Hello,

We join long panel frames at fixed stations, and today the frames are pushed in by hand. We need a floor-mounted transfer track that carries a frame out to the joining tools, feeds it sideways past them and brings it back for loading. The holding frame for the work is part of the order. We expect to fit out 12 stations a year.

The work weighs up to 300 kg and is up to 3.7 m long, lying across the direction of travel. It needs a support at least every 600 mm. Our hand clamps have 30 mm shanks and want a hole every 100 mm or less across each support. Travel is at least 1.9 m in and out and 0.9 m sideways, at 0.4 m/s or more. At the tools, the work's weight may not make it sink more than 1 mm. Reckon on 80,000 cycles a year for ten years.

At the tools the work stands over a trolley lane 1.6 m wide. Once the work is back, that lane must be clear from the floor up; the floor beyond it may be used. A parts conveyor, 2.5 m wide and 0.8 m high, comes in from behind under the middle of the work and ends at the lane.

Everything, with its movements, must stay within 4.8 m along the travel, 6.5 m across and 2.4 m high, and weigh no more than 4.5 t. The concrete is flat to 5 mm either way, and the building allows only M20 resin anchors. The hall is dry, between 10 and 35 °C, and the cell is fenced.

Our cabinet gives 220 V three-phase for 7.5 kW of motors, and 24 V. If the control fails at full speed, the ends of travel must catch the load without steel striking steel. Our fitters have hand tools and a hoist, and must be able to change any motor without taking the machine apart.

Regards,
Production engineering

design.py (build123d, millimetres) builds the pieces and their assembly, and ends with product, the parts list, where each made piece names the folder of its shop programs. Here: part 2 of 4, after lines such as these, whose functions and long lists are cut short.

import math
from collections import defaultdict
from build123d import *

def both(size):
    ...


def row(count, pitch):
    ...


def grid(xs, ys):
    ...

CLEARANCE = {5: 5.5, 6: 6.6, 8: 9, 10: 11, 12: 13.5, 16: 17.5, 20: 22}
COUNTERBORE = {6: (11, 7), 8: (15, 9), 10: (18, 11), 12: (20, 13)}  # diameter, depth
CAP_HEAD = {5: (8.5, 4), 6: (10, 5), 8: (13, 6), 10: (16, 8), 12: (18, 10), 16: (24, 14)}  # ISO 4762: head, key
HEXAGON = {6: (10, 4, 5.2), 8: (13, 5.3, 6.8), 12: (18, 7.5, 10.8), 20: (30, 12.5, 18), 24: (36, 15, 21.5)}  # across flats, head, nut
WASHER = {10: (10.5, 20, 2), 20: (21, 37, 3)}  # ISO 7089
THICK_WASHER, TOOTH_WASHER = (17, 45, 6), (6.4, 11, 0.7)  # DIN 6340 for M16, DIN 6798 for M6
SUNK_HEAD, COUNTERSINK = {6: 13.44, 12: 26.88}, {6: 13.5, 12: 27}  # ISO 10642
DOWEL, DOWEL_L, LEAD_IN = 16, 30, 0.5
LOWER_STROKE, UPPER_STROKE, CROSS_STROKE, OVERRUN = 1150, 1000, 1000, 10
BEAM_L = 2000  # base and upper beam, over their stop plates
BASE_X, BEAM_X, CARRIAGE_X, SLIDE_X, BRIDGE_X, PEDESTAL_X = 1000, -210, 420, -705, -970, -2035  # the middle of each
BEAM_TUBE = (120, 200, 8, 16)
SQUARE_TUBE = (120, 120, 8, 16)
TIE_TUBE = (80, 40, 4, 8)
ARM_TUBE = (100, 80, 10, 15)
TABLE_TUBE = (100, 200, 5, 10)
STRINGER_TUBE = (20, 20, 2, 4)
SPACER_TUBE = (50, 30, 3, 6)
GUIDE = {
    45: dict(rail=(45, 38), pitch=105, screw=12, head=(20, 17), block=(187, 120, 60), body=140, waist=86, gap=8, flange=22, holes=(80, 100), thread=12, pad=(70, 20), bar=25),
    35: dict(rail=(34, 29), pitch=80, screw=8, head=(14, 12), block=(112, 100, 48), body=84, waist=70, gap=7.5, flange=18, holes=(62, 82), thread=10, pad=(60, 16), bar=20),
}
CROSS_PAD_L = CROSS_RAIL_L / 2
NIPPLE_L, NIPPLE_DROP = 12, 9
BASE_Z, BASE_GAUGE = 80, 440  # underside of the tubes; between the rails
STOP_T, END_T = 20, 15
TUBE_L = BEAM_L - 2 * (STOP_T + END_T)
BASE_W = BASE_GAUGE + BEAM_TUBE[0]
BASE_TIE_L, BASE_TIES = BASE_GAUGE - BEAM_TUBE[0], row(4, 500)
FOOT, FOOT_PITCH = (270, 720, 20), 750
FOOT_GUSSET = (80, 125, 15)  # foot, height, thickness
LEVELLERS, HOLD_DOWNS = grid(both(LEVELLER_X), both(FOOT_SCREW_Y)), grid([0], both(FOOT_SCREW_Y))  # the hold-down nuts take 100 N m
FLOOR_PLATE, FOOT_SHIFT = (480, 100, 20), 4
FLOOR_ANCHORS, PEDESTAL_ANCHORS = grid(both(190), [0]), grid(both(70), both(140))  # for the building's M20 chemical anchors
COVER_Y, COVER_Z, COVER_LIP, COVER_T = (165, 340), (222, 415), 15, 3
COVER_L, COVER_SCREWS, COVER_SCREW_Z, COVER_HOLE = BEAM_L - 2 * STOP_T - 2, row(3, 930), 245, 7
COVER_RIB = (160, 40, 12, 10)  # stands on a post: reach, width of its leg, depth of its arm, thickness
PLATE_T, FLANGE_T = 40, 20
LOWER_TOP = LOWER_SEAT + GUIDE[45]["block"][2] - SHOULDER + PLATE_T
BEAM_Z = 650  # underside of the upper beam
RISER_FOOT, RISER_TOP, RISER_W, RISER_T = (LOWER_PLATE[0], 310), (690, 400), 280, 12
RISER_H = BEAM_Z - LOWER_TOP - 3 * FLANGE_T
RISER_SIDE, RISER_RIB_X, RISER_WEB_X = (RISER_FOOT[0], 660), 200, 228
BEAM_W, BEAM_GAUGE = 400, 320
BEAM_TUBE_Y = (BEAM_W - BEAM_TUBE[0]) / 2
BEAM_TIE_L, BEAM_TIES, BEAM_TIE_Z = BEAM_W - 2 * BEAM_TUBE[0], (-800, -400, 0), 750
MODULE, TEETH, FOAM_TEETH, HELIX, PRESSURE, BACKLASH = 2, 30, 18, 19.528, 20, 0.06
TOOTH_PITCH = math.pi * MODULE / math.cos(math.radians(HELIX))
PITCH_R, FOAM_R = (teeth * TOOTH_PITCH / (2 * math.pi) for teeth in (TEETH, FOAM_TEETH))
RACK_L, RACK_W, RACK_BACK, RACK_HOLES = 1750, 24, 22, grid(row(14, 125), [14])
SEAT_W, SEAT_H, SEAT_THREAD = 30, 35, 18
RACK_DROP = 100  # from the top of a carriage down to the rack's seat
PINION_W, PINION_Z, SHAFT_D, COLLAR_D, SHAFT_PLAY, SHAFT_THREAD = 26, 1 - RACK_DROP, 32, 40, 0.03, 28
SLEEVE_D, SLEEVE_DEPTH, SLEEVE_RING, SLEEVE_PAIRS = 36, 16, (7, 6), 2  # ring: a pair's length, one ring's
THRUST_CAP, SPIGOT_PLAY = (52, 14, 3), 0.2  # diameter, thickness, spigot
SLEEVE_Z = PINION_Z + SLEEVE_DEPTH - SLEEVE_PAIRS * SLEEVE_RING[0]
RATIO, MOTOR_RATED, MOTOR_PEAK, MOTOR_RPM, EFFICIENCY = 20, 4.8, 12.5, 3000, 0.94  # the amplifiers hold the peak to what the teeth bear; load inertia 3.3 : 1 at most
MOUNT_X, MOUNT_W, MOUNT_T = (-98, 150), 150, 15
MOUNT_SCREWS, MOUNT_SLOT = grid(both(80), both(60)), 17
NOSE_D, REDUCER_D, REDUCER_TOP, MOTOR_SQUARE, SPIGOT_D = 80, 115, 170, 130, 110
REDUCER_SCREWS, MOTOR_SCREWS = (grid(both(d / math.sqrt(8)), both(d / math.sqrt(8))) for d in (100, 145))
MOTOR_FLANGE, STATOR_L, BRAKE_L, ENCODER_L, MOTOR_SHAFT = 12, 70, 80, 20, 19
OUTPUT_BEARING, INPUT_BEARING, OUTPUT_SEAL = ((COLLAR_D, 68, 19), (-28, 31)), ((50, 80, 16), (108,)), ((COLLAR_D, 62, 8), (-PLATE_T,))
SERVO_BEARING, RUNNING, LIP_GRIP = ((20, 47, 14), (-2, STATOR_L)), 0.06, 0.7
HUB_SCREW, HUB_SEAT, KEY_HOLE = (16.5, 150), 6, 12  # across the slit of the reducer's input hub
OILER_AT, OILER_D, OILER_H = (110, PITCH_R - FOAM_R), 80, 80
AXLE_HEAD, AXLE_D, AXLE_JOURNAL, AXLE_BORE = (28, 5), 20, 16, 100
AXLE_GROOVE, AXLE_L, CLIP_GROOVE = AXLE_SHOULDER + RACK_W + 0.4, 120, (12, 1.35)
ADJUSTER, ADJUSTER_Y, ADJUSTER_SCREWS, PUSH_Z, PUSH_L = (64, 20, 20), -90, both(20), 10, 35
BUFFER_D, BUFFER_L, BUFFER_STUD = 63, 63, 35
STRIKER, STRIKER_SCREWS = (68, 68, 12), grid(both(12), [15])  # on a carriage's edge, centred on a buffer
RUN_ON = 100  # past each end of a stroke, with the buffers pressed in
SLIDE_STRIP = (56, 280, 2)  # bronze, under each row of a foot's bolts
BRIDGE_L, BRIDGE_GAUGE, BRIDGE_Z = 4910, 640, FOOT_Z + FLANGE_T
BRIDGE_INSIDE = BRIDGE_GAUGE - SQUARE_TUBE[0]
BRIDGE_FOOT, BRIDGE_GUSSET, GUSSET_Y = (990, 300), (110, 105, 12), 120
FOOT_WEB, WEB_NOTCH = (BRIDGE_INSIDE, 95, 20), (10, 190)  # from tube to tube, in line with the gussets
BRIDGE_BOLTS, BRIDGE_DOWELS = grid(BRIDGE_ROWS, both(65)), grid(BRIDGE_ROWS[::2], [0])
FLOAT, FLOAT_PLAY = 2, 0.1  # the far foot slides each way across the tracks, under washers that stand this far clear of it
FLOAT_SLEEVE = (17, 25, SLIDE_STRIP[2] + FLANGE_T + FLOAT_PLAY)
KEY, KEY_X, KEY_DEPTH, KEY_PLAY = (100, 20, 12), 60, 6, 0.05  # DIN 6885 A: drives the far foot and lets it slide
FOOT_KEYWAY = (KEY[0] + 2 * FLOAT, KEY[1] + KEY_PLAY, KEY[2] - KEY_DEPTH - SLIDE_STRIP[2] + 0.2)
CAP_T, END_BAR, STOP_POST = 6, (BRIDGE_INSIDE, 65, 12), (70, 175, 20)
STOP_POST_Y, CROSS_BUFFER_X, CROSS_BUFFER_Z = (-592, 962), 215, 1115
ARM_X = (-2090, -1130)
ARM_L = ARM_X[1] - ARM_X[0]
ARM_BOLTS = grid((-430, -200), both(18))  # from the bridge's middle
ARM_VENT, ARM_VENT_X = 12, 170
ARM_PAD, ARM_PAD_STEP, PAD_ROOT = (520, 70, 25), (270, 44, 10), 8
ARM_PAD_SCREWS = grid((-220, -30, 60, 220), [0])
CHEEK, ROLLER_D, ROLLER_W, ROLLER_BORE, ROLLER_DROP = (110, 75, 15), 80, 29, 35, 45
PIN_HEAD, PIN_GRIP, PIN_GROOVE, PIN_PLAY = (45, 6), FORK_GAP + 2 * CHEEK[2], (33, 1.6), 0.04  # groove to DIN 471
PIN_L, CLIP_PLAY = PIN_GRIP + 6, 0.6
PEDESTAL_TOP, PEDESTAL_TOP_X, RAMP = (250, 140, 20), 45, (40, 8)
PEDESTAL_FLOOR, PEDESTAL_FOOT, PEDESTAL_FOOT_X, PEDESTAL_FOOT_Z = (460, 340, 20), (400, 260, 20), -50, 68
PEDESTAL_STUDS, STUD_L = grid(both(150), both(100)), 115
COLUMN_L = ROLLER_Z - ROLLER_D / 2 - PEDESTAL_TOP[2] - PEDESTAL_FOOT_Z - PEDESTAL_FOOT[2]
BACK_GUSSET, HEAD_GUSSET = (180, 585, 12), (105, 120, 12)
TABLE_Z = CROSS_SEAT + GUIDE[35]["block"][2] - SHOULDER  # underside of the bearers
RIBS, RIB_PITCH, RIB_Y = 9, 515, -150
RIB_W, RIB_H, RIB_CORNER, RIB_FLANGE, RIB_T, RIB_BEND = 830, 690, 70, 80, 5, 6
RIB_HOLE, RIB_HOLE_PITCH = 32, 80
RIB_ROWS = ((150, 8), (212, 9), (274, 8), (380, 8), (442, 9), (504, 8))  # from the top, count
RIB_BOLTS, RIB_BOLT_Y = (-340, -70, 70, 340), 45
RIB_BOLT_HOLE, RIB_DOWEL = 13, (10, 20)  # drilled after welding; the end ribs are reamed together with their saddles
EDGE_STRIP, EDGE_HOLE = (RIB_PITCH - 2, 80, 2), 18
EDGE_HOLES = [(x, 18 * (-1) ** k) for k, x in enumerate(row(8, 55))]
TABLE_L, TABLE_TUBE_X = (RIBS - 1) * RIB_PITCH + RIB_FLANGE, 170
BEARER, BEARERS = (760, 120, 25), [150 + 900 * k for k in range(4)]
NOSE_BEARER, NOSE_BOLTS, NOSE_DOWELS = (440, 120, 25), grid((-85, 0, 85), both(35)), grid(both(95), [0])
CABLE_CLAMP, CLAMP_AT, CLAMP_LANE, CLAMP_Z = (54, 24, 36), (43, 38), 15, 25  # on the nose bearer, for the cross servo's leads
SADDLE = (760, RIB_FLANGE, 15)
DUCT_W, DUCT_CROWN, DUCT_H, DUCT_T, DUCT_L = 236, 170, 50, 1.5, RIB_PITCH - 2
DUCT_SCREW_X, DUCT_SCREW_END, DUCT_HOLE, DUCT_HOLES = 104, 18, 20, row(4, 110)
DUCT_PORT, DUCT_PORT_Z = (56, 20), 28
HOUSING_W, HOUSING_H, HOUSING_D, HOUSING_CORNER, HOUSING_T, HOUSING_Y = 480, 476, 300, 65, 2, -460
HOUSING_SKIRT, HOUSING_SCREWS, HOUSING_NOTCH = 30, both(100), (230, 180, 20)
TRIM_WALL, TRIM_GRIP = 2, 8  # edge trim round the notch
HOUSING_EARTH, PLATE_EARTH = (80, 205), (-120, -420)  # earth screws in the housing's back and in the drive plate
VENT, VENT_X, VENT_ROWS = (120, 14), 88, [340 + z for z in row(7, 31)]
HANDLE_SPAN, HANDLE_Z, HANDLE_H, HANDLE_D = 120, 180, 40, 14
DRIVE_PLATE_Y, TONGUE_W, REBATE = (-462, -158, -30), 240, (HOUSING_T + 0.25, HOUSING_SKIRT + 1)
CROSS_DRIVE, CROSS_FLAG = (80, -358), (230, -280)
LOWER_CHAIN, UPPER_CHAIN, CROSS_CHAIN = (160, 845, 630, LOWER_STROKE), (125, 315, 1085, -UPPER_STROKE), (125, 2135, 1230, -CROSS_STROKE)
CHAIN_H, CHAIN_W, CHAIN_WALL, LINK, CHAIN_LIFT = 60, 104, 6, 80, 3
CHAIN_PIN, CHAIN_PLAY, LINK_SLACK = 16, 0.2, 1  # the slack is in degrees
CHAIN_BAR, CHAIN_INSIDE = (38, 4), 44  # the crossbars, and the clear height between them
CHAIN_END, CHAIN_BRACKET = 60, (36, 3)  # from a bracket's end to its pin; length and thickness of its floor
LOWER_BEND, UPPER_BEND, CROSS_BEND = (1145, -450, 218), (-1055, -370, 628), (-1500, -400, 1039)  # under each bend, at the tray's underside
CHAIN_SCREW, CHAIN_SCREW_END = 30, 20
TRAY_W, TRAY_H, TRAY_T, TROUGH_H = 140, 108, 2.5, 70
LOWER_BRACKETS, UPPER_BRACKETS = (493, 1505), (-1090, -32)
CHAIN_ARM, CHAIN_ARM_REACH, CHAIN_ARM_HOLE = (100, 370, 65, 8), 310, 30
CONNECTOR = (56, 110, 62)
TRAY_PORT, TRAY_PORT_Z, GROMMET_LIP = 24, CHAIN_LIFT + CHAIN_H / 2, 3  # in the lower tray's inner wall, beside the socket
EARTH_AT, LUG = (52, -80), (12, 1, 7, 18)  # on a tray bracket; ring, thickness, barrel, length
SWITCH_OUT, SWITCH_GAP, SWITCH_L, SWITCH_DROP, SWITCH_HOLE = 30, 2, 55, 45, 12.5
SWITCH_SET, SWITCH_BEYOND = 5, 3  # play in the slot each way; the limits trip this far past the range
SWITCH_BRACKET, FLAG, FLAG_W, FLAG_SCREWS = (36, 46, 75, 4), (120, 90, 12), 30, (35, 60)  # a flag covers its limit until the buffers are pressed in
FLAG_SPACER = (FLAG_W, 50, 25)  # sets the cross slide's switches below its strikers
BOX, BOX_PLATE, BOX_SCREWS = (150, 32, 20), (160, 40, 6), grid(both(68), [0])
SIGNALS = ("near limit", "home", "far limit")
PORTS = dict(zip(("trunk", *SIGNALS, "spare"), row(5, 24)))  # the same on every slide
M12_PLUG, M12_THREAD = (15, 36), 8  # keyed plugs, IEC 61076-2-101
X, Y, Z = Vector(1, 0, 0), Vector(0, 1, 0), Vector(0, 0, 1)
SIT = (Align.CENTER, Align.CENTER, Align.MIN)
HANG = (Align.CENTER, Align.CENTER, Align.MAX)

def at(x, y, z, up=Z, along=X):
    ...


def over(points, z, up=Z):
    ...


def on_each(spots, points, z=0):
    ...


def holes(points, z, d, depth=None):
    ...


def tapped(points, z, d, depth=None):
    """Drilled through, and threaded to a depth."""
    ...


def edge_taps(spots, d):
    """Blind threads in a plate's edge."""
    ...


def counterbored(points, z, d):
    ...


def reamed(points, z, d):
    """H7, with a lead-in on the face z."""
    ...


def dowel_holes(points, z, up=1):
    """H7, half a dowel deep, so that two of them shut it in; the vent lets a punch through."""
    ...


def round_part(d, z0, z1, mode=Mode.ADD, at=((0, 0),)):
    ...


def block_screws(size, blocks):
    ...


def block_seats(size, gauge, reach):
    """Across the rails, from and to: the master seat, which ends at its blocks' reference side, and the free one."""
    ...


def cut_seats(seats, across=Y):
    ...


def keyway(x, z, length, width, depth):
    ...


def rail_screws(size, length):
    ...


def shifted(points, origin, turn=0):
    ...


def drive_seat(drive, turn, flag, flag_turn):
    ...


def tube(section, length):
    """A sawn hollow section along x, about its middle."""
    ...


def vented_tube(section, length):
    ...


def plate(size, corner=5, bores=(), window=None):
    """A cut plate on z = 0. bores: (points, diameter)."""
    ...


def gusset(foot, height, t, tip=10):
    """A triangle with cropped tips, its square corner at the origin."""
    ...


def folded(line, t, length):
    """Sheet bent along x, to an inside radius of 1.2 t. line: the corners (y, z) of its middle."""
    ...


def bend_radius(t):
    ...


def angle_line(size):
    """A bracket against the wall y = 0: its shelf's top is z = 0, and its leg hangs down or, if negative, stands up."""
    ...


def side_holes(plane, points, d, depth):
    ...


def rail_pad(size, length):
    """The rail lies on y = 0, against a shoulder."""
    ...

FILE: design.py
def make_rack():
    """y = 0 is the pitch line; at half height a gap lies on x = 0."""
    slope, flank = math.tan(math.radians(HELIX)), math.tan(math.radians(PRESSURE)) / math.cos(math.radians(HELIX))
    gap = [(side * (TOOTH_PITCH / 4 - y * flank) + slope * RACK_W / 2, y) for side, y in ((-1, -MODULE), (-1, 1.25 * MODULE), (1, 1.25 * MODULE), (1, -MODULE))]
    places = row(2 * int(RACK_L / TOOTH_PITCH / 2) + 5, TOOTH_PITCH)
    with BuildPart() as part:
        with BuildSketch():
            Polygon(*[(x + u, y) for x in places for u, y in gap], (places[-1] + TOOTH_PITCH, RACK_BACK), (places[0], RACK_BACK), align=None)
        extrude(amount=RACK_W * math.hypot(1, slope), dir=(-slope, 0, 1))
        Box(RACK_L, 3 * RACK_W, 3 * RACK_W, mode=Mode.INTERSECT)
        counterbored(RACK_HOLES, RACK_W, 6)
    return part.part


def rail_section(size, play=0):
    w, h = (s + play for s in (GUIDE[size]["rail"][0] / 2, GUIDE[size]["rail"][1]))
    side = [(w, 0), (w, 0.25 * h), (w - 0.15 * h, 0.4 * h), (w - 0.15 * h, 0.55 * h), (w, 0.7 * h), (w, h - 3), (w - 3, h)]
    return side + [(-y, z) for y, z in side[::-1]]


def make_rail(size, length):
    guide = GUIDE[size]
    with BuildPart() as part:
        with BuildSketch(Plane.YZ):
            Polygon(*rail_section(size), align=None)
        extrude(amount=length / 2, both=True)
        holes(rail_screws(size, length), guide["rail"][1], CLEARANCE[guide["screw"]])
        holes(rail_screws(size, length), guide["rail"][1], *guide["head"])
    return part.part


def make_guide_block(size):
    """Flanged block with end wipers and a grease nipple or line fitting; z = 0 is the rail's seat."""
    guide = GUIDE[size]
    length, w, h = guide["block"]
    with BuildPart() as part:
        with Locations((0, 0, guide["gap"])):
            Box(length, guide["waist"], h - guide["gap"] - 1, align=SIT)
        with Locations((0, 0, h)):
            Box(guide["body"], w, guide["flange"], align=HANG)
        with BuildSketch(Plane.YZ):
            Polygon(*rail_section(size, 0.03), align=None)
        extrude(amount=length, both=True, mode=Mode.SUBTRACT)
        holes(block_screws(size, [(0, 0)]), h, guide["thread"], guide["flange"] + 1)
        with BuildSketch(Plane.YZ.offset(length / 2)):
            with Locations((0, h - NIPPLE_DROP)):
                Circle(4)
        extrude(amount=NIPPLE_L)
    return part.part


def make_buffer():
    with BuildPart() as part:
        round_part(BUFFER_D, 3, BUFFER_L)
        fillet(part.edges().sort_by(Axis.Z)[-1], 10)
    return part.part


def make_buffer_stud():
    with BuildPart() as part:
        round_part(BUFFER_D, 0, 3)
        round_part(12, -BUFFER_STUD, 0)
    return part.part


# ---------------------------------------------------------------- bridge, arms and pedestals

def make_bridge_tube():
    return vented_tube(SQUARE_TUBE, BRIDGE_L)


def make_bridge_tie():
    return vented_tube(TIE_TUBE, BRIDGE_INSIDE)


def make_bridge_cap():
    return plate((*SQUARE_TUBE[:2], CAP_T), SQUARE_TUBE[3])


def make_bridge_foot():
    """The near foot is dowelled and clamped. The far one floats along its key: its bolts clamp sleeves that stand in the slots."""
    with BuildPart() as part:
        with BuildSketch():
            RectangleRounded(*BRIDGE_FOOT, 5)
            with Locations(*BRIDGE_BOLTS):
                SlotCenterToCenter(2 * FLOAT, FLOAT_SLEEVE[1] + 2, rotation=90, mode=Mode.SUBTRACT)
        extrude(amount=FLANGE_T)
        dowel_holes(BRIDGE_DOWELS, 0, -1)
        keyway(KEY_X, 0, *FOOT_KEYWAY)
        holes(ARM_BOLTS, FLANGE_T, CLEARANCE[10])
    return part.part


def make_foot_web():
    """Stands on y = 0."""
    with BuildPart() as part:
        with BuildSketch():
            RectangleRounded(*FOOT_WEB[:2], 2, align=(Align.CENTER, Align.MIN))
        extrude(amount=FOOT_WEB[2])
    return part.part


TIE_TOP = TABLE_Z - RACK_DROP - SEAT_H


def make_notched_web():
    """On the near foot: the rack's seat lies in the notch, and the pinions and the leads pass through it."""
    with BuildPart() as part:
        add(make_foot_web())
        with BuildSketch():
            with Locations((WEB_NOTCH[0], TIE_TOP - BRIDGE_Z)):
                RectangleRounded(WEB_NOTCH[1] - WEB_NOTCH[0], FOOT_WEB[1], 8, align=(Align.MIN, Align.MIN))
        extrude(amount=FOOT_WEB[2], mode=Mode.SUBTRACT)
    return part.part


def make_slide_strip():
    return plate(SLIDE_STRIP, bores=[([(0, y) for _, y in BRIDGE_BOLTS[:2]], FLOAT_SLEEVE[1] + 0.5), ([(0, 0)], DOWEL + 0.5)])


def make_float_sleeve():
    """Faced to length to suit its foot."""
    with BuildPart() as part:
        add(ring(*FLOAT_SLEEVE))
        chamfer(part.edges().filter_by(GeomType.CIRCLE).sort_by(SortBy.RADIUS)[-2:], LEAD_IN)
    return part.part


def make_key():
    with BuildPart() as part:
        with BuildSketch():
            SlotOverall(*KEY[:2], rotation=90)
        extrude(amount=KEY[2])
        chamfer(part.edges().filter_by(Plane.XY), LEAD_IN)
    return part.part


def make_bridge_gusset():
    return gusset(*BRIDGE_GUSSET)


def make_end_bar():
    return plate(END_BAR)


POST_HOLE = ((BRIDGE_INSIDE - STOP_POST[0]) / 2 - CROSS_BUFFER_X, CROSS_BUFFER_Z - BRIDGE_Z - STOP_POST[1] / 2)


def make_stop_post():
    return plate(STOP_POST, bores=[([POST_HOLE], CLEARANCE[12])])


def make_cross_pad():
    return rail_pad(35, CROSS_PAD_L)


ARM_TAPS = shifted(ARM_BOLTS, (BRIDGE_X - sum(ARM_X) / 2, 0)) + shifted(ARM_PAD_SCREWS, ((ARM_PAD[0] - ARM_L) / 2, 0))


def make_arm():
    with BuildPart() as part:
        add(tube(ARM_TUBE, ARM_L))
        holes(ARM_TAPS, ARM_TUBE[1] / 2, 10, ARM_TUBE[2] + 1)
        side_holes(Plane.XZ.offset(ARM_TUBE[0] / 2), [(ARM_VENT_X, 0)], ARM_VENT, ARM_TUBE[2] + 1)
    return part.part


def make_arm_cap():
    return plate((*ARM_TUBE[:2], CAP_T), ARM_TUBE[3])


def make_arm_pad():
    length, w, h = ARM_PAD
    with BuildPart() as part:
        Box(length, w, ARM_PAD_STEP[2], align=SIT)
        Box(length, ARM_PAD_STEP[1], h, align=SIT)
        with Locations((-length / 2, 0)):
            Box(length - ARM_PAD_STEP[0], w, h, align=(Align.MIN, Align.CENTER, Align.MIN))
        roots = [e for e in part.edges().filter_by(Axis.Z) if abs(e.center().X) < length / 4 and abs(e.center().Y) < w / 2 - 1]
        fillet(roots, PAD_ROOT)
        counterbored(ARM_PAD_SCREWS, h, 10)
    return part.part


CHEEK_BORE = (0, CHEEK[1] / 2 - ROLLER_DROP)


def make_roller_cheek():
    with BuildPart() as part:
        add(plate(CHEEK))
        reamed([CHEEK_BORE], CHEEK[2], ROLLER_BORE)
    return part.part


def make_roller_pin():
    with BuildPart() as part:
        round_part(PIN_HEAD[0], 0, PIN_HEAD[1])
        round_part(ROLLER_BORE - PIN_PLAY, -PIN_L, 0)
        chamfer([part.edges().sort_by(Axis.Z)[k] for k in (0, -1)], 1)
        with BuildSketch(Plane.XY.offset(-PIN_GRIP - CLIP_PLAY)):
            Circle(ROLLER_BORE / 2)
            Circle(PIN_GROOVE[0] / 2, mode=Mode.SUBTRACT)
        extrude(amount=-PIN_GROOVE[1], mode=Mode.SUBTRACT)
    return part.part


def ring(bore, outside, width):
    with BuildPart() as part:
        round_part(outside, 0, width)
        round_part(bore, 0, width, Mode.SUBTRACT)
    return part.part


def make_roller_hub():
    return ring(ROLLER_BORE, 50, ROLLER_W)


def make_roller_tyre():
    with BuildPart() as part:
        round_part(ROLLER_D, 0.5, ROLLER_W - 0.5)
        fillet(part.edges().filter_by(GeomType.CIRCLE), 1)
        round_part(50.05, 0, ROLLER_W, Mode.SUBTRACT)
    return part.part


def make_clip(groove, outside, t, mouth):
    with BuildPart() as part:
        add(ring(groove, outside, t))
        Box(outside, mouth, t, align=(Align.MIN, Align.CENTER, Align.MIN), mode=Mode.SUBTRACT)
    return part.part


def make_column():
    return tube(SQUARE_TUBE, COLUMN_L)


def make_pedestal_floor():
    return plate(PEDESTAL_FLOOR, bores=[(PEDESTAL_STUDS, 20), (PEDESTAL_ANCHORS, CLEARANCE[20])])


def make_pedestal_foot():
    return plate(PEDESTAL_FOOT, bores=[(PEDESTAL_STUDS, CLEARANCE[20]), ([(-PEDESTAL_FOOT_X, 0)], 30)])


def make_pedestal_top():
    """The roller runs up the ramp at +x."""
    length, w, t = PEDESTAL_TOP
    with BuildPart() as part:
        with BuildSketch(Plane.XZ):
            Polygon((-length / 2, 0), (length / 2, 0), (length / 2, t - RAMP[1]), (length / 2 - RAMP[0], t), (-length / 2, t), align=None)
        extrude(amount=w / 2, both=True)
    return part.part


def make_back_gusset():
    return gusset(*BACK_GUSSET)


def make_head_gusset():
    return gusset(*HEAD_GUSSET)


# ---------------------------------------------------------------- table, housing and fixture

def make_table_tube():
    return tube(TABLE_TUBE, TABLE_L)


def make_table_cap():
    return plate((*TABLE_TUBE[:2], CAP_T), TABLE_TUBE[3], [([(0, 0)], 8)])  # vented


def bar(size, points, d):
    with BuildPart() as part:
        Box(*size, align=SIT)
        holes(points, size[2], d)
    return part.part


BEARER_HOLES = [(y, x) for x, y in block_screws(35, grid([0], both(BRIDGE_GAUGE / 2)))]
BEARER_SEATS = block_seats(35, BRIDGE_GAUGE, BEARER[0] / 2 + 2)
SADDLE_HOLES, SADDLE_DOWEL = (grid(xs, [RIB_BOLT_Y - RIB_FLANGE / 2]) for xs in (RIB_BOLTS, [0]))


def make_bearer():
    with BuildPart() as part:
        add(bar(BEARER, BEARER_HOLES, CLEARANCE[10]))
        cut_seats(BEARER_SEATS, X)
    return part.part


def make_nose_bearer():
    with BuildPart() as part:
        add(bar(NOSE_BEARER, NOSE_BOLTS, CLEARANCE[12]))
        dowel_holes(NOSE_DOWELS, 0, -1)
        tapped([CLAMP_AT], NOSE_BEARER[2], 6)
    return part.part


def make_saddle():
    with BuildPart() as part:
        add(bar(SADDLE, SADDLE_HOLES, 10))
        reamed(SADDLE_DOWEL, SADDLE[2], RIB_DOWEL[0])
    return part.part


NOSE_Y = DRIVE_PLATE_Y[2] - NOSE_BEARER[1] / 2
TONGUE_TAPS, TONGUE_DOWELS = (shifted(points, (0, NOSE_Y)) for points in (NOSE_BOLTS, NOSE_DOWELS))
HOUSING_TAPS = [at(side * HOUSING_W / 2, HOUSING_Y + HOUSING_D / 2 + y, PLATE_T - HOUSING_SKIRT / 2, side * X) for side in (-1, 1) for y in HOUSING_SCREWS]
CROSS_STRIKERS = [at(x, y, CROSS_BUFFER_Z - TABLE_Z + PLATE_T, end * Y, -end * X) for end, y in zip((-1, 1), DRIVE_PLATE_Y) for x in both(CROSS_BUFFER_X)]


def make_drive_plate():
    """x = 0 is the bridge's middle, y = 0 the near track's."""
    front, back, tongue = DRIVE_PLATE_Y
    with BuildPart() as part:
        with BuildSketch() as outline:
            with Locations((0, front)):
                Rectangle(HOUSING_W, back - front, align=(Align.CENTER, Align.MIN))
                Rectangle(TONGUE_W, tongue - front, align=(Align.CENTER, Align.MIN))
            fillet(outline.vertices(), 5)
        extrude(amount=PLATE_T)
        drive_seat(CROSS_DRIVE, 90, CROSS_FLAG, -90)
        tapped(TONGUE_TAPS, PLATE_T, 12)
        dowel_holes(TONGUE_DOWELS, PLATE_T)
        tapped([PLATE_EARTH], PLATE_T, 6)
        for x in both(HOUSING_W / 2):
            with Locations((x, 0, PLATE_T)):
                Box(2 * REBATE[0], -3 * front, REBATE[1], align=HANG, mode=Mode.SUBTRACT)
        edge_taps(HOUSING_TAPS + on_each(CROSS_STRIKERS, STRIKER_SCREWS), 6)
    return part.part


def gable(w, h, corner, bottom=0, inset=0):
    """An upright oblong with its top corners cut at 45 degrees, drawn clockwise."""
    side, top, cut = w / 2 - inset, h - inset, corner - inset * (2 - math.sqrt(2))
    return [(-side, bottom), (-side, top - cut), (cut - side, top), (side - cut, top), (side, top - cut), (side, bottom)]


HOUSING_LINE = gable(HOUSING_W, HOUSING_H, HOUSING_CORNER, -HOUSING_SKIRT, HOUSING_T / 2)
WRAP_HOLES = grid(HOUSING_SCREWS, [-HOUSING_SKIRT / 2]) + grid(both(HANDLE_SPAN / 2), [HANDLE_Z])


def make_housing_wrap():
    with BuildPart() as part:
        folded(HOUSING_LINE, HOUSING_T, HOUSING_D)
        side_holes(Plane.XZ, WRAP_HOLES, CLEARANCE[6], HOUSING_W)
    return part.part


def housing_wall():
    with BuildSketch() as outline:
        Polygon(*gable(HOUSING_W, HOUSING_H, HOUSING_CORNER, inset=HOUSING_T)[::-1], align=None)
        fillet(outline.vertices().sort_by(Axis.Y)[2:], bend_radius(HOUSING_T))
    extrude(outline.sketch, HOUSING_T)


def make_housing_front():
    with BuildPart() as part:
        housing_wall()
        with BuildSketch():
            with Locations(*grid(both(VENT_X), VENT_ROWS)):
                RectangleRounded(*VENT, 3)
        extrude(amount=HOUSING_T, mode=Mode.SUBTRACT)
    return part.part


def housing_notch(wider=0):
    """Cables and cooling air come in here"""
    w, h, r = HOUSING_NOTCH
    with BuildSketch() as notch:
        Rectangle(w + 2 * wider, h + wider, align=(Align.CENTER, Align.MIN))
        fillet(notch.vertices().group_by(Axis.Y)[-1], r + wider)
    return notch.sketch


def make_housing_back():
    with BuildPart() as part:
        housing_wall()
        extrude(housing_notch(), HOUSING_T, mode=Mode.SUBTRACT)
        holes([HOUSING_EARTH], HOUSING_T, CLEARANCE[6])
    return part.part


def make_edge_trim():
    with BuildPart() as part:
        extrude(Pos(0, 0, -TRIM_WALL) * (housing_notch(TRIM_GRIP) - housing_notch(-TRIM_WALL)), HOUSING_T + 2 * TRIM_WALL)
        extrude(housing_notch(2 * TRIM_GRIP) - housing_notch(), HOUSING_T, mode=Mode.SUBTRACT)
    return part.part


def make_cable_clamp():
    with BuildPart() as part:
        add(plate(CABLE_CLAMP, 3, [([(0, 0)], CLEARANCE[6])]))
        for x, d in zip(both(CLAMP_LANE), (ENCODER_D, POWER_D)):
            side_holes(Plane.XZ, [(x, CLAMP_Z)], d, CABLE_CLAMP[1])
    return part.part


def make_handle():
    with BuildPart() as part:
        with BuildSketch(Plane.XZ) as bow:
            Rectangle(HANDLE_SPAN + HANDLE_D, HANDLE_H, align=(Align.CENTER, Align.MIN))
            Rectangle(HANDLE_SPAN - HANDLE_D, HANDLE_H - 10, align=(Align.CENTER, Align.MIN), mode=Mode.SUBTRACT)
            fillet(bow.vertices().sort_by(Axis.Y)[4:], 8)
        extrude(amount=10, both=True)
        round_part(6, 0, 14, Mode.SUBTRACT, grid(both(HANDLE_SPAN / 2), [0]))
    return part.part


RIB_WEB = gable(RIB_W, RIB_H, RIB_CORNER, RIB_BEND + RIB_T, RIB_BEND + RIB_T)[::-1]  # the flat between the bends, anticlockwise
RIB_HOLES = [(x, RIB_H - down) for down, count in RIB_ROWS for x in row(count, RIB_HOLE_PITCH)]
RIB_TAPS = grid(both(DUCT_SCREW_X), [RIB_BOLT_Y + s for s in both(DUCT_SCREW_END)])
RIB_GAP = 2  # between a flange's end and the corner


def make_rib():
    """A perforated web with a flange folded back along each edge."""
    with BuildPart() as part:
        with BuildSketch():
            Polygon(*RIB_WEB, align=None)
            with Locations(*RIB_HOLES):
                Circle(RIB_HOLE / 2, mode=Mode.SUBTRACT)
        extrude(amount=RIB_T)
        outer = RIB_BEND + RIB_T
        for a, b in zip(RIB_WEB, RIB_WEB[1:] + RIB_WEB[:1]):
            edge = Vector(*b) - Vector(*a)
            way = edge.normalized()
            with BuildSketch(Plane(Vector(*a) + way * RIB_GAP, x_dir=(way.Y, -way.X, 0), z_dir=-way)):
                with Locations((0, outer)):
                    Circle(outer)
                    Circle(RIB_BEND, mode=Mode.SUBTRACT)
                Rectangle(outer, outer, align=(Align.MIN, Align.MIN), mode=Mode.INTERSECT)
                with Locations((RIB_BEND, outer)):
                    Rectangle(RIB_T, RIB_FLANGE - outer, align=(Align.MIN, Align.MIN))
            extrude(amount=2 * RIB_GAP - edge.length)
        side_holes(Plane.XZ, grid(RIB_BOLTS, [RIB_BOLT_Y]), RIB_BOLT_HOLE, RIB_T)
        side_holes(Plane.XZ, [(0, RIB_BOLT_Y)], RIB_DOWEL[0], RIB_T)
        side_holes(Plane.XZ.offset(-RIB_H), RIB_TAPS, 5, RIB_T)
    return part.part


def make_stringer():
    return tube(STRINGER_TUBE, TABLE_L)


def make_rib_spacer():
    return vented_tube(SPACER_TUBE, RIB_PITCH - RIB_T)


def make_edge_strip():
    return plate(EDGE_STRIP, 2, [(EDGE_HOLES, EDGE_HOLE)])


DUCT_LINE = [(side * y, z) for side, order in ((-1, 1), (1, -1))
             for y, z in [(DUCT_W / 2, DUCT_T / 2), (DUCT_CROWN / 2, DUCT_T / 2), (DUCT_CROWN / 2, DUCT_H - DUCT_T / 2)][::order]]
DUCT_SCREWS = grid(both(RIB_PITCH / 2 - DUCT_SCREW_END), both(DUCT_SCREW_X))


def make_duct():
    with BuildPart() as part:
        folded(DUCT_LINE, DUCT_T, DUCT_L)
        holes(DUCT_SCREWS, DUCT_T, CLEARANCE[6])
        holes(grid(DUCT_HOLES, [0]), DUCT_H, DUCT_HOLE)
    return part.part


def make_duct_cap():
    with BuildPart() as part:
        with BuildSketch() as outline:
            Rectangle(DUCT_CROWN - DUCT_T, DUCT_H - DUCT_T, align=(Align.CENTER, Align.MIN))
            fillet(outline.vertices().group_by(Axis.Y)[-1], bend_radius(DUCT_T))
            with Locations((0, DUCT_PORT_Z)):
                SlotOverall(*DUCT_PORT, mode=Mode.SUBTRACT)
        extrude(amount=DUCT_T)
    return part.part


# ---------------------------------------------------------------- chains, switches and distributors

def chain_slopes(chain, slide):
    """The slope of each link, from the fixed end round the bend, at that value of the chain's slide."""
    radius, upper, lower, stroke = chain
    count = round((upper + lower + math.pi * radius - 2 * CHAIN_END) / LINK)
    reach, apex, turn = lower - upper + slide * math.copysign(1, stroke), count / 2, LINK / radius
    for _ in range(30):
        slopes = [min(max(math.pi / 2 + (k - apex) * turn, 0), math.pi) for k in range(count)]
        turn *= LINK * sum(map(math.sin, slopes)) / (2 * radius)
        apex += (reach / LINK - sum(map(math.cos, slopes))) / 2
    return [math.degrees(slope) for slope in slopes]


def rolling_links(chain):
    """The links that pass through the bend."""
    ends = [chain_slopes(chain, slide) for slide in (-RUN_ON, abs(chain[3]) + RUN_ON)]
    return range(min(slopes.count(0) for slopes in ends), max(slopes.index(180) for slopes in ends))


def chain_bends(chain, slide):
    slopes = chain_slopes(chain, slide)
    return {k: slopes[k] - slopes[k - 1] for k in rolling_links(chain)}


def make_chain_links(first, count=1):
    """Links in line along x, from the pin of number first: even ones are outer links with eyes, odd ones inner links with pins."""
    leaf = (CHAIN_WALL - CHAIN_PLAY) / 2
    with BuildPart() as part:
        for inner in {(first + k) % 2 for k in range(count)}:
            side, middles = CHAIN_W / 2 - inner * (leaf + CHAIN_PLAY), [(k + 0.5) * LINK for k in range(count) if (first + k) % 2 == inner]
            with BuildSketch(Plane.XZ.offset(-side), Plane.XZ.offset(side - leaf)):
                with Locations(*grid(middles, [0])):
                    SlotCenterToCenter(LINK, CHAIN_H)
            extrude(amount=leaf)
            with Locations(*[(x, 0, z) for x, z in grid(middles, both((CHAIN_INSIDE + CHAIN_BAR[1]) / 2))]):
                Box(CHAIN_BAR[0], 2 * side, CHAIN_BAR[1])
        for k in range(count + 1):
            eye = k in (0, count) and (first + min(k, count - 1)) % 2 == 0
            with Locations(*[at(k * LINK, side * CHAIN_W / 2, 0, side * Y) for side in (-1, 1)]):
                Cylinder((CHAIN_PIN + eye * CHAIN_PLAY) / 2, leaf + CHAIN_PLAY, align=HANG, mode=Mode.SUBTRACT if eye else Mode.ADD)
    return part.part


def make_chain_run(chain):
    return make_chain_links(0, rolling_links(chain).start)


def make_chain_tail(chain):
    first = rolling_links(chain).stop
    return make_chain_links(first, len(chain_slopes(chain, 0)) - first)


def make_chain_bracket():
    """Takes the end link between its cheeks; the chain leaves toward +x."""
    (floor, t), pin_z = CHAIN_BRACKET, CHAIN_LIFT - TRAY_T + CHAIN_H / 2
    nose, top = CHAIN_END + CHAIN_PIN, pin_z + CHAIN_PIN
    with BuildPart() as part:
        with BuildSketch(Plane.XZ.offset(CHAIN_W / 2), Plane.XZ.offset(-CHAIN_W / 2 - t)):
            Polygon((0, 0), (floor, 0), (nose, pin_z - CHAIN_PIN), (nose, top), (0, top), align=None)
        extrude(amount=t)
        Box(floor, CHAIN_W, t, align=(Align.MIN, Align.CENTER, Align.MIN))
        holes(grid([CHAIN_SCREW_END], both(CHAIN_SCREW)), t, CLEARANCE[6])
    return part.part


def make_connector():
    """Keyed heavy-duty socket for the cabinet's cable, which plugs in from -x."""
    length, w, h = CONNECTOR
    with BuildPart() as part:
        Box(length, w, h, align=SIT)
        fillet(part.edges().filter_by(Axis.X).group_by(Axis.Z)[-1], 6)
        with Locations((-length / 2, 0, h / 2 + 3)):
            Box(24, w - 14, h - 20, mode=Mode.SUBTRACT)
        holes(grid([0], both(CHAIN_SCREW)), h, CLEARANCE[6])
        holes(grid([0], both(CHAIN_SCREW)), h, 13, h - 4)
    return part.part


def make_grommet(hole):
    """z = 0 is the sheet's near face."""
    with BuildPart() as part:
        round_part(hole + 2 * GROMMET_LIP, -TRAY_T - 2, 2)
        round_part(hole + 2 * GROMMET_LIP, -TRAY_T, 0, Mode.SUBTRACT)
        round_part(hole, -TRAY_T, 0)
        round_part(hole - 2 * GROMMET_LIP, -TRAY_T - 2, 2, Mode.SUBTRACT)
    return part.part


def make_earth_lug():
    eye, t, barrel, length = LUG
    with BuildPart() as part:
        round_part(eye, 0, t)
        Box(length, barrel - 2, t, align=(Align.MAX, Align.CENTER, Align.MIN))
        with BuildSketch(Plane.YZ.offset(-length)):
            with Locations((0, barrel / 2 + t / 2)):
                Circle(barrel / 2)
        extrude(amount=length / 2)
        holes([(0, 0)], t, 6.4)
    return part.part


def make_switch_bracket():
    with BuildPart() as part:
        folded(angle_line(SWITCH_BRACKET), SWITCH_BRACKET[3], SWITCH_BRACKET[0])
        with BuildSketch():
            with Locations((0, -SWITCH_OUT)):
                SlotCenterToCenter(2 * SWITCH_SET, SWITCH_HOLE)
        extrude(amount=-SWITCH_BRACKET[3], mode=Mode.SUBTRACT)
    return part.part


def make_switch():
    """z = 0 is the sensing face; the tail is an M12 connector."""
    with BuildPart() as part:
        round_part(12, -SWITCH_L, 0)
        round_part(8, -SWITCH_L, M12_THREAD - SWITCH_L, Mode.SUBTRACT)
    return part.part


def make_flag():
    """The switches pass under the origin, along x."""
    with BuildPart() as part:
        with BuildSketch() as outline:
            Rectangle(FLAG[0], FLAG_W)
            with Locations((0, FLAG_W / 2)):
                Rectangle(FLAG_W, FLAG[1], align=(Align.CENTER, Align.MAX))
            fillet(outline.vertices(), 2)
        extrude(amount=FLAG[2])
        holes(grid([0], [-s for s in FLAG_SCREWS]), FLAG[2], 6)
    return part.part


SPACER_HOLES = grid([0], both((FLAG_SCREWS[1] - FLAG_SCREWS[0]) / 2))


def make_flag_spacer():
    return bar(FLAG_SPACER, SPACER_HOLES, CLEARANCE[6])


def make_box_plate():
    return plate(BOX_PLATE, bores=[(BOX_SCREWS, 5)])


USED_PORTS = grid([PORTS[name] for name in ("trunk", *SIGNALS)], [0])


def make_distributor():
    """The spare port is capped."""
    with BuildPart() as part:
        add(plate(BOX, 6, [(BOX_SCREWS, CLEARANCE[5])]))
        holes(USED_PORTS, BOX[2], 12, M12_THREAD + 2)
        round_part(M12_PLUG[0], BOX[2], BOX[2] + 5, at=[(PORTS["spare"], 0)])
    return part.part


def make_plug(male=True):
    """Moulded onto its lead, which leaves along +z; z = 0 is the face that seats."""
    d, length = M12_PLUG
    with BuildPart() as part:
        round_part(d, 0 if male else -M12_THREAD, length / 2)
        with Locations((0, 0, length / 2)):
            Cone(d / 2, d / 3, length / 2, align=SIT)
        round_part(12, -M12_THREAD, 0, Mode.ADD if male else Mode.SUBTRACT)
    return part.part


# ---------------------------------------------------------------- screws and nuts

def socket(z, key, depth):
    with BuildSketch(Plane.XY.offset(z)) as hexagon:
        RegularPolygon(key / 2, 6, major_radius=False)
    extrude(hexagon.sketch, -depth, mode=Mode.SUBTRACT)


def make_cap_screw(d, length):
    with BuildPart() as part:
        round_part(CAP_HEAD[d][0], 0, d)
        round_part(d, -length, 0)
        socket(d, CAP_HEAD[d][1], 0.55 * d)
    return part.part


def make_button_screw(d, length, head=10.5, height=3.3):
    with BuildPart() as part:
        Cone(head / 2, head / 4, height, align=SIT)
        round_part(d, -length, 0)
        socket(height, 0.65 * d, 0.6 * height)
    return part.part


def make_sunk_screw(d, length):
    with BuildPart() as part:
        Cone(d / 2, SUNK_HEAD[d] / 2, (SUNK_HEAD[d] - d) / 2, align=HANG)
        round_part(d, -length, 0)
        socket(0, 2 * d / 3, 3 * d / 8)
    return part.part


def make_hex_bolt(d, length):
    with BuildPart() as part:
        with BuildSketch():
            RegularPolygon(HEXAGON[d][0] / 2, 6, major_radius=False)
        extrude(amount=HEXAGON[d][1])
        round_part(d, -length, 0)
    return part.part


def make_nut(d, height=None):
    with BuildPart() as part:
        with BuildSketch():
            RegularPolygon(HEXAGON[d][0] / 2, 6, major_radius=False)
            Circle(d / 2, mode=Mode.SUBTRACT)
        extrude(amount=height or HEXAGON[d][2])
    return part.part


def make_rod(d, length):
    with BuildPart() as part:
        round_part(d, -length, 0)
    return part.part


def make_dowel(d, length):
    with BuildPart() as part:
        round_part(d, 0, length)
        chamfer(part.edges().filter_by(GeomType.CIRCLE), d / 10)
    return part.part


# ---------------------------------------------------------------- putting it together

places, bodies = defaultdict(list), defaultdict(list, frame=[])
joins, joints, loops, couples, drives, cables, mounted, chains = [], [], [], [], [], [], [], {}


def copies(piece, shape):
    return [place * shape for place in places[piece]]

class Stage:
    """Steps of assembly about one origin. Copies come in along their own z unless a way is given."""

    def __init__(self, name, body, origin=Location(), steps=None):
        self.name, self.body, self.origin, self.steps = name, body, origin, [] if steps is None else steps

    def moved(self, origin, body=None):
        return Stage(self.name, body or self.body, self.origin * origin, self.steps)

    def point(self, *xyz):
        return (self.origin * Pos(*xyz)).position

    def lay(self, piece, *spots, body=None):
        names = [f"{piece}-{len(places[piece]) + k + 1}" for k in range(len(spots))]
        places[piece] += [self.origin * spot for spot in spots]
        bodies[body or self.body] += names
        return names

    def way(self, move):
        return [round(v, 6) for v in self.point(move) - self.point(0, 0, 0)]

    def step(self, names, way=Z, travel=300):
        self.steps.append({"put": list(names), "from": self.way(way), "travel": travel})
        return names

    def thread(self, names, *moves):
        """In by several moves, listed from the place outward."""
        self.steps.append({"put": names, "path": [self.way(move) for move in moves]})

    def put(self, piece, *spots, way=None, travel=300, on=(), how="weld", body=None):
        names = self.step(self.lay(piece, *spots, body=body), way or Plane(spots[0]).z_dir, travel)
        joins.extend([name, other, how] for name in names for other in on)
        return names

    def screw(self, piece, *spots, clear=5, body=None):
        return self.put(piece, *spots, travel=int(piece.rpartition("x")[2]) + clear, body=body)

    def bond(self, piece, *spots):
        """Screws that earth a sheet, through tooth washers."""
        self.put("Tooth washer", *spots, travel=10)
        self.screw(piece, *[spot * Pos(0, 0, TOOTH_WASHER[2]) for spot in spots])

    def take(self, group, way=Z, travel=1000):
        self.steps.append({"group": group.name, "steps": group.steps})
        self.step(["@" + group.name], way, travel)


def lead(d, *corners, finish="black rubber"):
    """A cable through corners (body, x, y, z), bent round each at 3.4 d; it sweeps freely past a corner without a body."""
    points = [Vector(*c[1:4]) for c in corners]
    ways = [(b - a).normalized() for a, b in zip(points, points[1:])]
    through = [(corners[0][0], points[0], ways[0])]
    for corner, point, before, after in zip(corners[1:], points[1:], ways, ways[1:]):
        reach = 3.4 * d * math.tan(math.radians(before.get_angle(after)) / 2)
        through += [(corner[0], p, w) for p, w in ((point - before * reach, before), (point + after * reach, after)) if corner[0] and (p - through[-1][1]).length > 0.5][:1 + (reach > 0.5)]
    through.append((corners[-1][0], points[-1], ways[-1]))
    cables.append({"d": d, "finish": finish, "through": [[body, [round(v, 1) for v in p], [round(v, 3) for v in w]] for body, p, w in through]})


def fit_guides(stage, size, rail, spots, length):
    guide = GUIDE[size]
    stage.put(rail, *spots)
    heads = over(rail_screws(size, length), guide["rail"][1] - guide["head"][1])
    stage.screw("Cap screw M12x40" if size == 45 else "Cap screw M8x30", *[spot * head for spot in spots for head in heads])


def fit_rack(stage, spot):
    rack, = stage.put("Rack", spot)
    stage.screw("Cap screw M6x30", *[spot * head for head in over(RACK_HOLES, RACK_W - COUNTERBORE[6][1])])
    return rack


def fit_buffers(stage, spots):
    """spots: on the inner face of a stop, z toward the carriage."""
    stage.step(stage.lay("Buffer", *spots) + stage.lay("Buffer stud", *spots), Plane(spots[0]).z_dir, 40)
    stage.put("Nut M12", *[spot * at(0, 0, -STOP_T, -Z) for spot in spots], travel=20)


def fit_stop(stage, piece, side, z, screws, buffers):
    stop = Stage(f"{piece} {len(places[piece]) + 1}", stage.body, stage.origin * at(side * (BEAM_L / 2 - STOP_T), 0, z, side * X, side * Y))
    stop.put(piece, Location())
    fit_buffers(stop, over(buffers, 0, -Z))
    stage.take(stop, side * X, 150)
    Stage(stage.name, stage.body, stop.origin, stage.steps).screw("Sunk screw M12x35", *over(screws, STOP_T))


def fit_strikers(stage, spots):
    for spot in spots:
        stage.put("Striker", spot, travel=30)
        stage.screw("Sunk screw M6x25", *on_each([spot], STRIKER_SCREWS, STRIKER[2]))


def fit_flag(stage, flag, turn, drop):
    spot = Pos(*flag, PLATE_T) * Rot(0, 0, turn)
    if drop > PLATE_T:
        stage.put("Flag spacer", spot * Pos(0, -sum(FLAG_SCREWS) / 2, -drop), way=-Z, travel=40)
    stage.put("Flag", spot * Pos(0, 0, -drop - FLAG[2]), way=-Z, travel=30)
    stage.screw(f"Cap screw M6x{drop + FLAG[2] - COUNTERBORE[6][1]}", *[spot * Pos(0, -s, -COUNTERBORE[6][1]) for s in FLAG_SCREWS])


def switch_places(flag, stroke):
    """Along the axis, in the order of SIGNALS."""
    return flag - FLAG[0] / 2 - OVERRUN - SWITCH_BEYOND, flag + FLAG[0] / 2, flag + stroke + FLAG[0] / 2 + SWITCH_BEYOND


def fit_switches(stage, brackets):
    """Gives the point where each signal's lead leaves its switch."""
    spots = [spot * Pos(0, -SWITCH_OUT) for spot in brackets]
    face = SWITCH_DROP - FLAG[2] - SWITCH_GAP
    stage.put("Switch", *[spot * Pos(0, 0, face) for spot in spots], travel=60)
    stage.put("Switch nut", *spots, travel=40)
    stage.thread(stage.lay("Switch nut", *[spot * at(0, 0, -SWITCH_BRACKET[3], -Z) for spot in spots]), -30 * Z, -40 * Plane(spots[0]).y_dir)
    stage.thread(stage.lay("Switch socket", *[spot * at(0, 0, face - SWITCH_L, -Z) for spot in spots]), -12 * Z, -40 * Plane(spots[0]).y_dir)
    return {signal: (stage.origin * spot * Pos(0, 0, face - SWITCH_L - M12_PLUG[1])).position for signal, spot in zip(SIGNALS, spots)}


def fit_box(stage, plate_spot):
    """Gives the distributor's frame; its x runs toward the far limit."""
    box = stage.moved(plate_spot * Pos(0, 0, BOX_PLATE[2]))
    box.put("Distributor", Location(), travel=40)
    box.screw("Cap screw M5x25", *over(BOX_SCREWS, BOX[2]))
    box.put("Trunk plug", *over(USED_PORTS[:1], BOX[2]), travel=20)
    box.put("Switch plug", *over(USED_PORTS[1:], BOX[2]), travel=20)
    return box


def port(box, name, out):
    """Corners from a port's plug to a point in front of it."""
    return [(box.body, *box.point(PORTS[name], 0, BOX[2] + M12_PLUG[1] + z)) for z in (0, out)]


def wire_switches(tails, box, levels):
    """For the slides along x."""
    for (signal, tail), level in zip(tails.items(), levels):
        lead(SWITCH_D, *onward(port(box, signal, 25), box.body, dict(z=level), dict(y=tail.Y), dict(x=tail.X), dict(z=tail.Z)))


def fit_drive(stage, name, slide, spot, rack, rack_offset, sense=1):
    """Servo, reducer and both pinions are built up on their plate, let down clear of the rack, and pushed into mesh. sense: of the unit's x along its slide."""
    unit, site = Stage(name + " drive", stage.body, stage.origin * spot), stage.moved(spot)
    pinion_body, rotor_body, foam_body = (f"{name} {part}" for part in ("pinion", "rotor", "oiler"))

    def meshed(x, radius, z):
        rolled = sense * rack_offset + x - (RACK_W / 2 - RACK_DROP - z) * math.tan(math.radians(HELIX))
        return Rot(0, 0, 90 + math.degrees(rolled / radius))

    def seated(piece, bearing, z=0):
        return unit.lay(piece, *[Pos(0, 0, z + height) for height in bearing[1]])

    output, = unit.lay("Reducer output", Location(), body=pinion_body)
    sun, = unit.lay("Reducer input", Location(), body=rotor_body)
    case = unit.lay("Reducer case", Location())
    unit.step(case + [output, sun] + seated("Output bearing", OUTPUT_BEARING) + seated("Input bearing", INPUT_BEARING) + seated("Output seal", OUTPUT_SEAL))
    mount = unit.put("Reducer plate", Location(), way=-Z, travel=150)
    unit.screw("Cap screw M8x20", *over(REDUCER_SCREWS, COUNTERBORE[8][1], -Z))
    unit.put("Oiler axle", Pos(*OILER_AT, MOUNT_T), on=mount, how="press")
    foam, = unit.put("Foam pinion", Pos(*OILER_AT, PINION_Z) * meshed(OILER_AT[0], FOAM_R, PINION_Z), way=-Z, travel=40, body=foam_body)
    unit.put("E-clip", Pos(*OILER_AT, MOUNT_T - AXLE_GROOVE - 1.32), way=-X, travel=25)
    shaft = unit.moved(Location(), pinion_body)
    pinion, = shaft.put("Pinion", Pos(0, 0, PINION_Z) * meshed(0, PITCH_R, PINION_Z), way=-Z, travel=40)
    for k in reversed(range(SLEEVE_PAIRS)):
        for cone in ("Inner cone ring", "Outer cone ring"):
            shaft.put(cone, Pos(0, 0, SLEEVE_Z + k * SLEEVE_RING[0]), way=-Z, travel=40)
    shaft.put("Thrust cap", Pos(0, 0, SLEEVE_Z - THRUST_CAP[2]), way=-Z, travel=20)
    shaft.screw("Cap screw M12x35", at(0, 0, SLEEVE_Z - sum(THRUST_CAP[1:]), -Z))
    flange = Pos(0, 0, REDUCER_TOP)
    stator, rotor = unit.lay("Servo stator", flange) + unit.lay("Servo rotor", flange, body=rotor_body)
    rear = [unit.lay(part, flange)[0] for part in ("Servo brake", "Servo encoder", "Servo plugs")]
    unit.step([stator, rotor] + rear + seated("Servo bearing", SERVO_BEARING, REDUCER_TOP), travel=60)
    joins.append([sun, rotor, "clamp"])
    unit.screw("Cap screw M8x25", *over(MOTOR_SCREWS, REDUCER_TOP + MOTOR_FLANGE))
    unit.screw("Cap screw M6x20", at(HUB_SCREW[0], -HUB_SEAT, HUB_SCREW[1], -Y), clear=MOTOR_SQUARE / 2, body=rotor_body)
    unit.put("Blanking plug", at(HUB_SCREW[0], -MOTOR_SQUARE / 2, HUB_SCREW[1], -Y), travel=15, on=case, how="press")
    unit.put("Lubricator", Pos(*OILER_AT, MOUNT_T + AXLE_HEAD[1]), travel=20)

    site.steps.append({"group": unit.name, "steps": unit.steps})
    site.thread(["@" + unit.name], -5 * Y, 400 * Z)
    site.put("Washer M10", *over(MOUNT_SCREWS, MOUNT_T), travel=20)
    site.screw("Cap screw M10x35", *over(MOUNT_SCREWS, MOUNT_T + WASHER[10][2]))
    adjuster = Stage(name + " adjuster", stage.body, site.origin)
    adjuster.put("Adjuster", Pos(0, ADJUSTER_Y))
    adjuster.put("Nut M8", at(0, ADJUSTER_Y - ADJUSTER[1] / 2, PUSH_Z, -Y), travel=10)
    adjuster.screw("Hex bolt M8x35", at(0, -MOUNT_W / 2 - PUSH_L, PUSH_Z, -Y))
    stage.take(adjuster, travel=400)
    site.screw("Cap screw M8x35", *over(grid(ADJUSTER_SCREWS, [ADJUSTER_Y]), ADJUSTER[2]))

    for body, centre in ((pinion_body, (0, 0, PINION_Z)), (rotor_body, (0, 0, REDUCER_TOP)), (foam_body, (*OILER_AT, PINION_Z))):
        joints.append({"name": body, "type": "hinge", "on": stage.body, "moves": body, "at": list(site.point(*centre)), "axis": [0, 0, 1]})
    couples.extend([{"follows": pinion_body, "drive": slide, "ratio": math.degrees(sense / PITCH_R), "between": [pinion, rack]},
                    {"follows": foam_body, "drive": slide, "ratio": math.degrees(sense / FOAM_R), "between": [foam, rack]},
                    {"follows": rotor_body, "drive": pinion_body, "ratio": RATIO, "between": [sun, output], "unit": True}])
    newtons = 1000 * RATIO * EFFICIENCY / PITCH_R
    drives.append({"joint": slide, "by": [stator, rotor], "rated": round(MOTOR_RATED * newtons), "peak": round(MOTOR_PEAK * newtons),
                   "speed": MOTOR_RPM / 60 / RATIO * TEETH * TOOTH_PITCH, "brake": True})


def fit_chain(tray, name, chain, moving, outside=-Y):
    """One linked chain from the tray to the moving body, laid in over the tray's wall. The tray's origin lies under the bend."""
    (radius, upper, lower, _), axis = chain, name.split()[0]
    bends, rolling, across = chain_bends(chain, 0), rolling_links(chain), tray.way(-Y)
    pin, links = Vector(CHAIN_END - lower, 0, CHAIN_LIFT + CHAIN_H / 2), []
    for k, slope in enumerate(chain_slopes(chain, 0)):
        links.append((f"{name} link {k}" if k in rolling else tray.body if k < rolling.start else moving, Pos(pin) * Rot(0, -slope, 0)))
        pin = (links[k][1] * Pos(LINK, 0)).position
    brackets = ((tray.body, Pos(-lower, 0, TRAY_T)), (moving, Pos(-upper, 0, TRAY_T + 2 * radius)))
    parts = [tray.lay("Chain bracket", spot, body=body)[0] for body, spot in brackets]
    parts += tray.lay(f"{axis.title()} chain run", links[0][1]) + tray.lay(f"{axis.title()} chain tail", links[rolling.stop][1], body=moving)
    most = 2 * math.degrees(math.asin(LINK / (2 * radius)))
    for k in rolling:
        body, spot = links[k]
        parts += tray.lay("Inner link" if k % 2 else "Outer link", spot, body=body)
        joints.append({"name": body, "type": "hinge", "on": links[k - 1][0], "moves": body, "at": list(tray.point(*spot.position)), "axis": across,
                       "range": [round(end - bends[k], 1) for end in (-LINK_SLACK, most + LINK_SLACK)], "limp": k > rolling.start})
    loops.append({"between": [links[rolling[-1]][0], moving], "at": list(tray.point(*links[rolling.stop][1].position)), "axis": across})
    way_in = ((TRAY_H + 20) * Z, 2 * TRAY_W * outside)
    tray.thread(parts, *way_in)
    for body, spot in brackets:
        tray.thread(tray.lay("Button screw M6x12", *on_each([spot], grid([CHAIN_SCREW_END], both(CHAIN_SCREW)), CHAIN_BRACKET[1]), body=body), *way_in)
    chains[name] = (chain, f"{axis} slide", [(body, tray.origin * spot) for body, spot in links])


def through_chain(name, lane):
    """A cable's corners in a chain, from its fixed end: it is held in the middle of every link that rolls."""
    chain, _, links = chains[name]
    rolling = rolling_links(chain)

    def corner(k, x, held=True):
        return (links[k][0] if held else None, *(links[k][1] * Pos(x, lane)).position)

    bend = [c for k in range(rolling.start - 1, rolling.stop + 1) for c in (corner(k, 0, held=False), corner(k, LINK / 2))]
    return [corner(0, -CHAIN_END / 2), *bend, corner(-1, LINK + CHAIN_END / 2)]


def run_slides(strokes, steps=24):
    show = []
    for step in range(steps):
        move = {slide: round(start + (end - start) * min((step + 0.5) / (steps - 1), 1), 2) for slide, (start, end) in strokes.items()}
        for chain, slide, links in chains.values():
            if slide in strokes:
                drawn, rolled = chain_bends(chain, 0), chain_bends(chain, move[slide])
                move.update({links[k][0]: round(rolled[k] - drawn[k], 2) for k in list(drawn)[1:-1]})
        show.append({"move": move, "seconds": 0.1, "steady": True})
    return show


def weld_base(n, origin):
    base = Stage(f"base {n}", "frame", origin)
    top, tube_z = BASE_Z + BEAM_TUBE[1], BASE_Z + BEAM_TUBE[1] / 2
    stations, seat_z = row(3, FOOT_PITCH), LOWER_TOP - RACK_DROP
    feet = base.put("Foot", *[Pos(x, 0, BASE_Z - FOOT[2]) for x in stations])
    tubes = base.put("Beam tube", *[Pos(0, y, tube_z) for y in both(BASE_GAUGE / 2)], on=feet)
    ties = base.put("Base tie", *[at(x, 0, seat_z - SEAT_H - SQUARE_TUBE[1] / 2, along=Y) for x in BASE_TIES], on=tubes)
    base.put("Rack seat", LOWER_RACK, on=ties)
    for side, beam in zip((-1, 1), tubes):
        base.put("Base end", at(side * TUBE_L / 2, 0, BASE_Z, side * X, side * Y), on=tubes)
        base.put("Lower pad", at(0, side * BASE_GAUGE / 2, top, along=side * X), on=[beam])
        for x, foot in zip(stations, feet):
            spots = [at(x + u - side * FOOT_GUSSET[2] / 2, side * BASE_W / 2, BASE_Z, side * X, side * Y) for u in both(FOOT[0] / 2 - 15)]
            base.put("Foot gusset", *spots, way=side * Y, on=[foot, beam])
        base.put("Cover post", *[at(x, side * BASE_W / 2, COVER_SCREW_Z, side * Y) for x in COVER_SCREWS], on=[beam])
    base.put("Tray bracket", *[Pos(x - BASE_X, -BASE_W / 2, LOWER_BEND[2]) for x in LOWER_BRACKETS], way=-Y, on=tubes[:1])
    base.put("Switch bracket", *LOWER_SWITCHES, on=tubes[1:])
    base.put("Box plate", BASE_BOX, way=Z, on=tubes[1:])
    levellers = [(x + u, y) for x in stations for u, y in LEVELLERS]
    base.put("Leveller", *over(levellers, FLOOR_PLATE[2] + HEXAGON[24][1], -Z), travel=130)
    base.put("Nut M24", *over(levellers, BASE_Z), travel=105)
    return base


def weld_cover(origin):
    cover = Stage(f"rail cover {len(places['Rail cover']) + 1}", "frame", origin)
    sheet = cover.put("Rail cover", Location())
    cover.put("Cover rib", *[at(x - COVER_RIB[3] / 2, COVER_T - COVER_Y[1], COVER_Z[1] - COVER_T, X) for x in COVER_SCREWS], way=-Z, on=sheet)
    return cover


def weld_riser(n, origin):
    riser = Stage(f"riser {n}", "lower", origin)
    foot = riser.put("Riser foot", Location())
    webs = riser.put("Riser web", *[at(x - RISER_T / 2, 0, FLANGE_T + RISER_H / 2, X) for x in both(RISER_WEB_X)], way=Z, on=foot)
    sides = riser.put("Riser side", at(0, RISER_T - RISER_W / 2, FLANGE_T, -Y), on=foot + webs)
    sides += riser.put("Service side", at(0, RISER_W / 2, FLANGE_T, -Y), way=Y, on=foot + webs)
    top = riser.put("Riser top", Pos(0, 0, FLANGE_T + RISER_H), on=sides)
    for s, side in zip((-1, 1), sides):
        spots = [at(x + s * RISER_T / 2, s * RISER_W / 2, FLANGE_T + RISER_H, -s * X, s * Y) for x in both(RISER_RIB_X)]
        riser.put("Riser rib", *spots, way=s * Y, on=top + [side])
    arm_x = LOWER_BEND[0] - LOWER_CHAIN[1] + CHAIN_SCREW_END + CHAIN_ARM_HOLE - CARRIAGE_X
    riser.put("Chain arm", Pos(arm_x, -RISER_W / 2, LOWER_BEND[2] + TRAY_T + 2 * LOWER_CHAIN[0] - LOWER_TOP), way=-Y, on=sides[:1])
    return riser


def weld_beam(n, origin):
    beam = Stage(f"upper beam {n}", "lower", origin)
    flange = beam.put("Beam flange", Pos(CARRIAGE_X - BEAM_X, 0, BEAM_Z - FLANGE_T))
    tubes = beam.put("Beam tube", *[Pos(0, y, BEAM_Z + BEAM_TUBE[1] / 2) for y in both(BEAM_TUBE_Y)], on=flange)
    beam.put("Beam tie", *[at(x - BEAM_X, 0, BEAM_TIE_Z, along=Y) for x in BEAM_TIES], on=tubes)
    for side, carrier in zip((-1, 1), tubes):
        beam.put("Beam end", at(side * TUBE_L / 2, 0, BEAM_Z, side * X, side * Y), on=tubes)
        beam.put("Upper pad", at(0, side * BEAM_GAUGE / 2, BEAM_Z + BEAM_TUBE[1], along=side * X), on=[carrier])
    beam.put("Rack seat", UPPER_RACK, way=-Y, on=tubes[:1])
    beam.put("Tray bracket", *[Pos(x - BEAM_X, -BEAM_W / 2, UPPER_BEND[2]) for x in UPPER_BRACKETS], way=-Y, on=tubes[:1])
    beam.put("Switch bracket", *UPPER_SWITCHES, way=Y, on=tubes[1:])
    beam.put("Box plate", BEAM_BOX, on=tubes[1:])
    return beam
